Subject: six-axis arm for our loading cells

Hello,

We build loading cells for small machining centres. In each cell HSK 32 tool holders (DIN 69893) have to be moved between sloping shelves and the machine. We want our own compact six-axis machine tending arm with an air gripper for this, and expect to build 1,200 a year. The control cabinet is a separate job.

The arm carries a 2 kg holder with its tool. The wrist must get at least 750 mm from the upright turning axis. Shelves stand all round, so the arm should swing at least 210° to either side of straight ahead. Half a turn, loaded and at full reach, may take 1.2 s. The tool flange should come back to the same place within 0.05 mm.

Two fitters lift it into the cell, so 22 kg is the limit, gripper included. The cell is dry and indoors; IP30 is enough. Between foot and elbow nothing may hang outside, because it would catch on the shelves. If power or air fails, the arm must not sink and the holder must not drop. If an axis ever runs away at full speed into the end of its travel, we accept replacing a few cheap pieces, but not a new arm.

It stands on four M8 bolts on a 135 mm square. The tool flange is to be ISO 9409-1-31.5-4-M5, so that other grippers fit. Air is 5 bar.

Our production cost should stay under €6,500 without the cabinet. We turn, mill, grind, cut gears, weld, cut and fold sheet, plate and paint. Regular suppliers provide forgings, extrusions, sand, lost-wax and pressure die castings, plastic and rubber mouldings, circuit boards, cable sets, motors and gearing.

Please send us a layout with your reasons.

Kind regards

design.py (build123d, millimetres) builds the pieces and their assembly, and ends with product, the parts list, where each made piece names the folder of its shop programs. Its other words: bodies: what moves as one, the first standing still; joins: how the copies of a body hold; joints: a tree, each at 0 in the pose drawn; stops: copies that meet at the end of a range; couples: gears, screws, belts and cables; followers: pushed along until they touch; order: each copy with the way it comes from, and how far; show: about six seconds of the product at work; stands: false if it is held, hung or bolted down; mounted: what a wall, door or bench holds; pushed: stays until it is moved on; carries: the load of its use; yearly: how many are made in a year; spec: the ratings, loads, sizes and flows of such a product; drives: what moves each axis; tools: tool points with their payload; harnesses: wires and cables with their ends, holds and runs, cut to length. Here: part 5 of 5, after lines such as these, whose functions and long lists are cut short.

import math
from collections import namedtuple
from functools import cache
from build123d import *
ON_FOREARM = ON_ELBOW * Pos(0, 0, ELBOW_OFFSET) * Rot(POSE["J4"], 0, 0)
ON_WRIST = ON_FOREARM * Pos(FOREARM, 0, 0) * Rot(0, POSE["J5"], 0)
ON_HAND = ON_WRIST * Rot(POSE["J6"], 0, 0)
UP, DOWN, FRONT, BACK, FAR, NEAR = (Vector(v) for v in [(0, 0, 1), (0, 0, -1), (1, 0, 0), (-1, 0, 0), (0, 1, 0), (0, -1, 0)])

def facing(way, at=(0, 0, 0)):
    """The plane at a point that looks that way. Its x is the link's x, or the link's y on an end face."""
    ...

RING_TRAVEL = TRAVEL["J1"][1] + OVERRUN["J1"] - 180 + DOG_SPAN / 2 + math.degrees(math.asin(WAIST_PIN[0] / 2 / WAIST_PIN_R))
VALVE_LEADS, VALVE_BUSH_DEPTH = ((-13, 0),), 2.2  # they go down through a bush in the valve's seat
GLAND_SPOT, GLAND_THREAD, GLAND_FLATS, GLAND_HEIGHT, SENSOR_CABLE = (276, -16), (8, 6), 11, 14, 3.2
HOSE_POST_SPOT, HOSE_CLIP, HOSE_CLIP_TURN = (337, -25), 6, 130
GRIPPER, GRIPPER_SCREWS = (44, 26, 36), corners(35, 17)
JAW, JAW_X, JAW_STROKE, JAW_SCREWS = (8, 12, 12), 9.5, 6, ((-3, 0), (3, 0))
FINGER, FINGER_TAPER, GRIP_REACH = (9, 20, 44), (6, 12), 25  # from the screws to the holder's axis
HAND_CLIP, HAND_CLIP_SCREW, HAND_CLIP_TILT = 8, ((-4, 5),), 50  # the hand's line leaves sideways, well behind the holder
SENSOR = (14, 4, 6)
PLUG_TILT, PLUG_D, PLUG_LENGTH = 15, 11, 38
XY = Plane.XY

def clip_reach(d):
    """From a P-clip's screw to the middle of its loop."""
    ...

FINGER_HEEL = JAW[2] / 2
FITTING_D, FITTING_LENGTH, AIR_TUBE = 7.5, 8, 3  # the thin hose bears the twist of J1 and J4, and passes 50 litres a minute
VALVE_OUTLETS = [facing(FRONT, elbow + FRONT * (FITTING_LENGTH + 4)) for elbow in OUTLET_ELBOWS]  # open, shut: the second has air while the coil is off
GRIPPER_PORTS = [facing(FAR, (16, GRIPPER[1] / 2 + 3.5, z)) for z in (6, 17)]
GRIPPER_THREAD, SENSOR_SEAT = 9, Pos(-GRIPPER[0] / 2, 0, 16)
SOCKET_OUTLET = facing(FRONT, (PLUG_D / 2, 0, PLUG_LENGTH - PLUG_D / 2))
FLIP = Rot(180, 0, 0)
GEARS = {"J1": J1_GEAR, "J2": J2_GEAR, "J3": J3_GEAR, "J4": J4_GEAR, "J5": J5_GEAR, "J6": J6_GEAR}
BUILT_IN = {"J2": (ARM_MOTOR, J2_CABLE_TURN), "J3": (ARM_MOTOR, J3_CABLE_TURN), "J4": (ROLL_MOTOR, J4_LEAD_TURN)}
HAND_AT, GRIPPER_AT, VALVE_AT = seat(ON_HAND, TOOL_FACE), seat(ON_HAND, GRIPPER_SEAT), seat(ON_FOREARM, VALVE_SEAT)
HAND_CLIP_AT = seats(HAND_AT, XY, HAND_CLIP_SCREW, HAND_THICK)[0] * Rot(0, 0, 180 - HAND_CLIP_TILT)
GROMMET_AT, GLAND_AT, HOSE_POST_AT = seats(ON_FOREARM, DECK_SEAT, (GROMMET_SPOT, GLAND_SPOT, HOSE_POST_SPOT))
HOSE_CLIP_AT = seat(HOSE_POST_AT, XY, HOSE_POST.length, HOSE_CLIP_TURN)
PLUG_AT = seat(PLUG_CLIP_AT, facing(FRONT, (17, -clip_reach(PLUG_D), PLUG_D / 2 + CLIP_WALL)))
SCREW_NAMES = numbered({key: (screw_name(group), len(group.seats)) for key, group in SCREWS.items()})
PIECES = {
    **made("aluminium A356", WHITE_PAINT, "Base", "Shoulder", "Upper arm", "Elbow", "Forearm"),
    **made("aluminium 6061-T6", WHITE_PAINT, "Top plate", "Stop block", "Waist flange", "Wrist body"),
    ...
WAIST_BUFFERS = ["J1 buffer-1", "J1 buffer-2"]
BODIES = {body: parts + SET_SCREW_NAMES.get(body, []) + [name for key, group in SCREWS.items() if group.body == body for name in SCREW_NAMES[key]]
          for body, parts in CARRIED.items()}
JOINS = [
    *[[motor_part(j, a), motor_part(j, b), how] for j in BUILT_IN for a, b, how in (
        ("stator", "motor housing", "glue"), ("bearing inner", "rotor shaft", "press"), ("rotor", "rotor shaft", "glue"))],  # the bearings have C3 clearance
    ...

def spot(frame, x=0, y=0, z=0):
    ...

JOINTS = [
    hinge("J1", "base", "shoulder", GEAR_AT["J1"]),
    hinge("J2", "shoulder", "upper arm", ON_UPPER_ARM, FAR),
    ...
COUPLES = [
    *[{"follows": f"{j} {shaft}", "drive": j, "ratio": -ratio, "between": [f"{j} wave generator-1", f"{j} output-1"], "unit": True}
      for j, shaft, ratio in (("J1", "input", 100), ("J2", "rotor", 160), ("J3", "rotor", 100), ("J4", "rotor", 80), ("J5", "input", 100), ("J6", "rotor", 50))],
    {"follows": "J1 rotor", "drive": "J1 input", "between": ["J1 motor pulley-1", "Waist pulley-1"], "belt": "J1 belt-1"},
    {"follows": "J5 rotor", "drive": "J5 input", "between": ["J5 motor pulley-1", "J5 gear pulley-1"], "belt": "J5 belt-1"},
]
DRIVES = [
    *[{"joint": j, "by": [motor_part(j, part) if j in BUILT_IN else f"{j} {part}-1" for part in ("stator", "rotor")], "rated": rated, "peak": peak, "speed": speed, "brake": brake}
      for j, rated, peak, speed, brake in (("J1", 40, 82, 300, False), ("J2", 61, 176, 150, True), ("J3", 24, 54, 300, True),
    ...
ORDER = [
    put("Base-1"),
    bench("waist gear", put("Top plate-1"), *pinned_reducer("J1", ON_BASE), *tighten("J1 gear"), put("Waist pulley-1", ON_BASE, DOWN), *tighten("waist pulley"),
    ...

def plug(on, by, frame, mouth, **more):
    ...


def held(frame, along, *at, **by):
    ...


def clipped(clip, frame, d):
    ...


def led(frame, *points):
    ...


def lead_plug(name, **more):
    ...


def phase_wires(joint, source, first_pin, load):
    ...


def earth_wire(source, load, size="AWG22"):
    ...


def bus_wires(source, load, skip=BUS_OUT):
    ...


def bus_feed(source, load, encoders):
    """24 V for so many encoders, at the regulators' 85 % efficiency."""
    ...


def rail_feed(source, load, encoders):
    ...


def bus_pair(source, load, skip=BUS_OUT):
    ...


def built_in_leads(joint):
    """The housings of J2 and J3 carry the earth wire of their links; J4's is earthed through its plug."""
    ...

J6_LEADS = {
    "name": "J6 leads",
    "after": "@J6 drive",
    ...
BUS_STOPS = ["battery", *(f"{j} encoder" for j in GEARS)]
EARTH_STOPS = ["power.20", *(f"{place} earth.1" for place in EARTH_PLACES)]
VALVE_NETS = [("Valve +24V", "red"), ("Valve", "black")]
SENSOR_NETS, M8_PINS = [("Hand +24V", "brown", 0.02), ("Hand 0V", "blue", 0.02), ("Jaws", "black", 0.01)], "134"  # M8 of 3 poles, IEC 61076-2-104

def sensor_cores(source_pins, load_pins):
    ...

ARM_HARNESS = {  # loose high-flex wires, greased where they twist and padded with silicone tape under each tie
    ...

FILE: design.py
    "wires": [
        *[wire for k, j in enumerate(GEARS) for wire in phase_wires(j, "power", 3 * k + 1, f"{j} motor")],
        *[earth_wire(*ends, "0.75 mm2") for ends in (("power.19", "earth.1"), *zip(EARTH_STOPS, EARTH_STOPS[1:]))],
        *[earth_wire(f"{ring}.1", f"{j} motor.4") for j, ring in (("J1", "earth"), ("J4", "J3 earth"), ("J5", "forearm earth"), ("J6", "forearm earth"))],
        *[[f"{j} brake{sign}", f"signal.{7 + 2 * k + n}", f"{j} brake.{n + 1}", f"AWG28 PTFE flex {colour}", 0.25]
          for k, j in enumerate(("J2", "J3", "J5")) for n, (sign, colour) in enumerate(((" +24V", "yellow"), ("", "violet")))],
        *bus_wires("signal", "battery", 0), *[wire for stops in zip(BUS_STOPS, BUS_STOPS[1:]) for wire in bus_wires(*stops)],
        bus_feed("signal.1", "battery", 6), bus_feed("battery.7", "J2 encoder", 6), bus_feed("J2 encoder.7", "J3 encoder", 4), bus_feed("J3 encoder.7", "J4 encoder", 3),
        rail_feed("J2 encoder.13", "J1 encoder", 1), rail_feed("J4 encoder.13", "J5 encoder", 2), rail_feed("J5 encoder.7", "J6 encoder", 1),
        *[[net, f"signal.{13 + n}", f"Valve coil.{n + 1}", f"AWG30 PTFE flex {colour}", 0.02] for n, (net, colour) in enumerate(VALVE_NETS)],
        *[[net, f"signal.{15 + n}", f"Hand sensor.{n + 1}", f"AWG30 PTFE flex {colour}", amps] for n, (net, colour, amps) in enumerate(SENSOR_NETS)],
    ],
    "cables": [{"kind": "PU hose 3x2 white", "d": AIR_TUBE, "from": "air", "to": "valve air"},
               bus_pair("signal", "battery", 0), *map(bus_pair, BUS_STOPS, BUS_STOPS[1:])],
}
VALVE_HARNESS = {
    "name": "Valve leads",
    "after": "Valve-1",
    "ends": {"coil plug": lead_plug("Valve coil"), "coil": plug("Valve-1", "lead", VALVE_AT, facing(DOWN, (*VALVE_LEADS[0], 0)), pitch=1)},
    "runs": [["coil plug", 48, *led(ON_FOREARM, (288, -2, 23)), "coil"]],
    "wires": [[net, f"coil plug.{n + 1}", f"coil.{n + 1}", f"AWG28 PTFE {colour}", 0.02] for n, (net, colour) in enumerate(VALVE_NETS)],
}

HAND_HARNESS = {
    "name": "Hand leads",
    "after": SCREW_NAMES["plug bracket"][0],
    "ends": {
        **{f"valve {way}": plug("Valve-1", "fitting", VALVE_AT, mouth) for way, mouth in zip(("open", "shut"), VALVE_OUTLETS)},
        **{f"gripper {way}": plug("Gripper body-1", "fitting", GRIPPER_AT, mouth) for way, mouth in zip(("open", "shut"), GRIPPER_PORTS)},
        "sensor plug": lead_plug("Hand sensor", fitted_in_place=True),
        "socket": plug("Sensor plug-1", "M8 3", PLUG_AT, SOCKET_OUTLET, drawn="Sensor socket-1"),
    },
    "holds": {"gland": held(GLAND_AT, UP, 0, 0, GLAND_HEIGHT / 2, by="Cable gland-1"), "hose clip": clipped("Hose clip-1", HOSE_CLIP_AT, HOSE_CLIP),
              "valve fork": held(HOSE_CLIP_AT, BACK, -24, -clip_reach(HOSE_CLIP), 7), "hand clip": clipped("Hand clip-1", HAND_CLIP_AT, HAND_CLIP)},
    "runs": [
        ["valve open", 34, "hose clip"], ["valve shut", 41, "hose clip"], ["hose clip", 24, "valve fork"],
        ["sensor plug", 65, *led(ON_FOREARM, (281, 6, 10), (279, -8, 13)), "gland", 125, *led(ON_FOREARM, (286, -18, 68), (318, -20, 76), (344, -23, 58)), "valve fork"],
        {"via": ["valve fork", 380, *led(ON_WRIST, (15, -122, 54), (68, -134, 50), (88, -70, 60)), "hand clip"], "cover": "black spiral"},
        ["hand clip", 32, "gripper open"], ["hand clip", 35, "gripper shut"],
        ["hand clip", 90, *led(ON_HAND, (87, 28, -5), (88, 39, -24)), "socket"],
    ],
    "cables": [*[{"kind": "PU hose 3x2 white", "d": AIR_TUBE, "from": f"valve {way}", "to": f"gripper {way}"} for way in ("open", "shut")],
               {"kind": "3x0.14 robot cable", "d": SENSOR_CABLE, "from": "sensor plug", "to": "socket", "cores": sensor_cores("123", M8_PINS)}],
}
SENSOR_LEAD = {
    "name": "Sensor lead",
    "ends": {"plug": plug("Sensor socket-1", "M8 3", PLUG_AT * FLIP, XY.offset(PLUG_LENGTH), drawn="Sensor plug-1"),
             "sensor": plug("Jaw sensor-1", "lead", GRIPPER_AT * SENSOR_SEAT, facing(BACK, BACK * (SENSOR[2] / 2)), pitch=0.8)},
    # The spare length is tied up in one loop beside the gripper.
    "runs": [{"via": ["plug", 150, *led(ON_HAND, (84, -44, -70), (82, -46, -44), (94, -46, -30), (107, -44, -44), (94, -41, -57), (83, -39, -44)), "sensor"],
              "cover": "ties", "dressed": True}],
    "cables": [{"kind": "3x0.14 cable grey", "d": 2.5, "from": "plug", "to": "sensor", "cores": sensor_cores(M8_PINS, "123")}],
}

product = {
    "name": "Compact six-axis machine tending arm",
    "yearly": 1200,
    "pieces": PIECES,
    "bodies": BODIES,
    "joins": JOINS,
    "joints": JOINTS,
    "couples": COUPLES,
    "followers": [{"joint": "stop ring", "between": ["Stop ring-1", "J1 stop pin-1"], "pushed": True}],
    "stops": [{"joint": "stop ring", "at": side * RING_TRAVEL, "between": ["Stop ring-1", buffer]} for side, buffer in zip((-1, 1), WAIST_BUFFERS)],
    "drives": DRIVES,
    "tools": [{"on": "Gripper body-1", "at": spot(GRIPPER_AT, z=GRIPPER[2] + FINGER_HEEL + GRIP_REACH), "payload_kg": 2}],
    "carries": [{"on": ["Finger-1", "Finger-2"], "newtons": 20}],
    "order": ORDER,
    "harnesses": [*map(built_in_leads, BUILT_IN), J6_LEADS, ARM_HARNESS, VALVE_HARNESS, HAND_HARNESS, SENSOR_LEAD],
    "show": [
        {"move": {"J2": 30, "J3": -35, "J5": 5, "far jaw": JAW_STROKE, "near jaw": JAW_STROKE}, "seconds": 1},
        {"move": {"far jaw": 0, "near jaw": 0}, "seconds": 0.3},
        {"move": {"J2": 10, "J3": -40, "J5": 30}, "seconds": 0.7},
        {"move": {"J1": -110, "J4": 90, "J5": 75, "J6": -90}, "seconds": 1.2},
        {"move": {"J2": 65, "J3": -75, "J4": 0, "J5": 10, "J6": -180}, "seconds": 1.2},
        {"move": {"far jaw": JAW_STROKE, "near jaw": JAW_STROKE}, "seconds": 0.3},
        {"move": {"J1": 0, "J2": 0, "J3": 0, "J5": 0, "J6": 0, "far jaw": 0, "near jaw": 0}, "seconds": 1.5},
    ],
    "stands": False,
    "mounted": ["Base-1"],
    "spec": {"grams": 19400, "ip": 30, "mates": [["Tool flange-1", "PCD 31.5"], ["Base-1", "holes 135"]]},
}
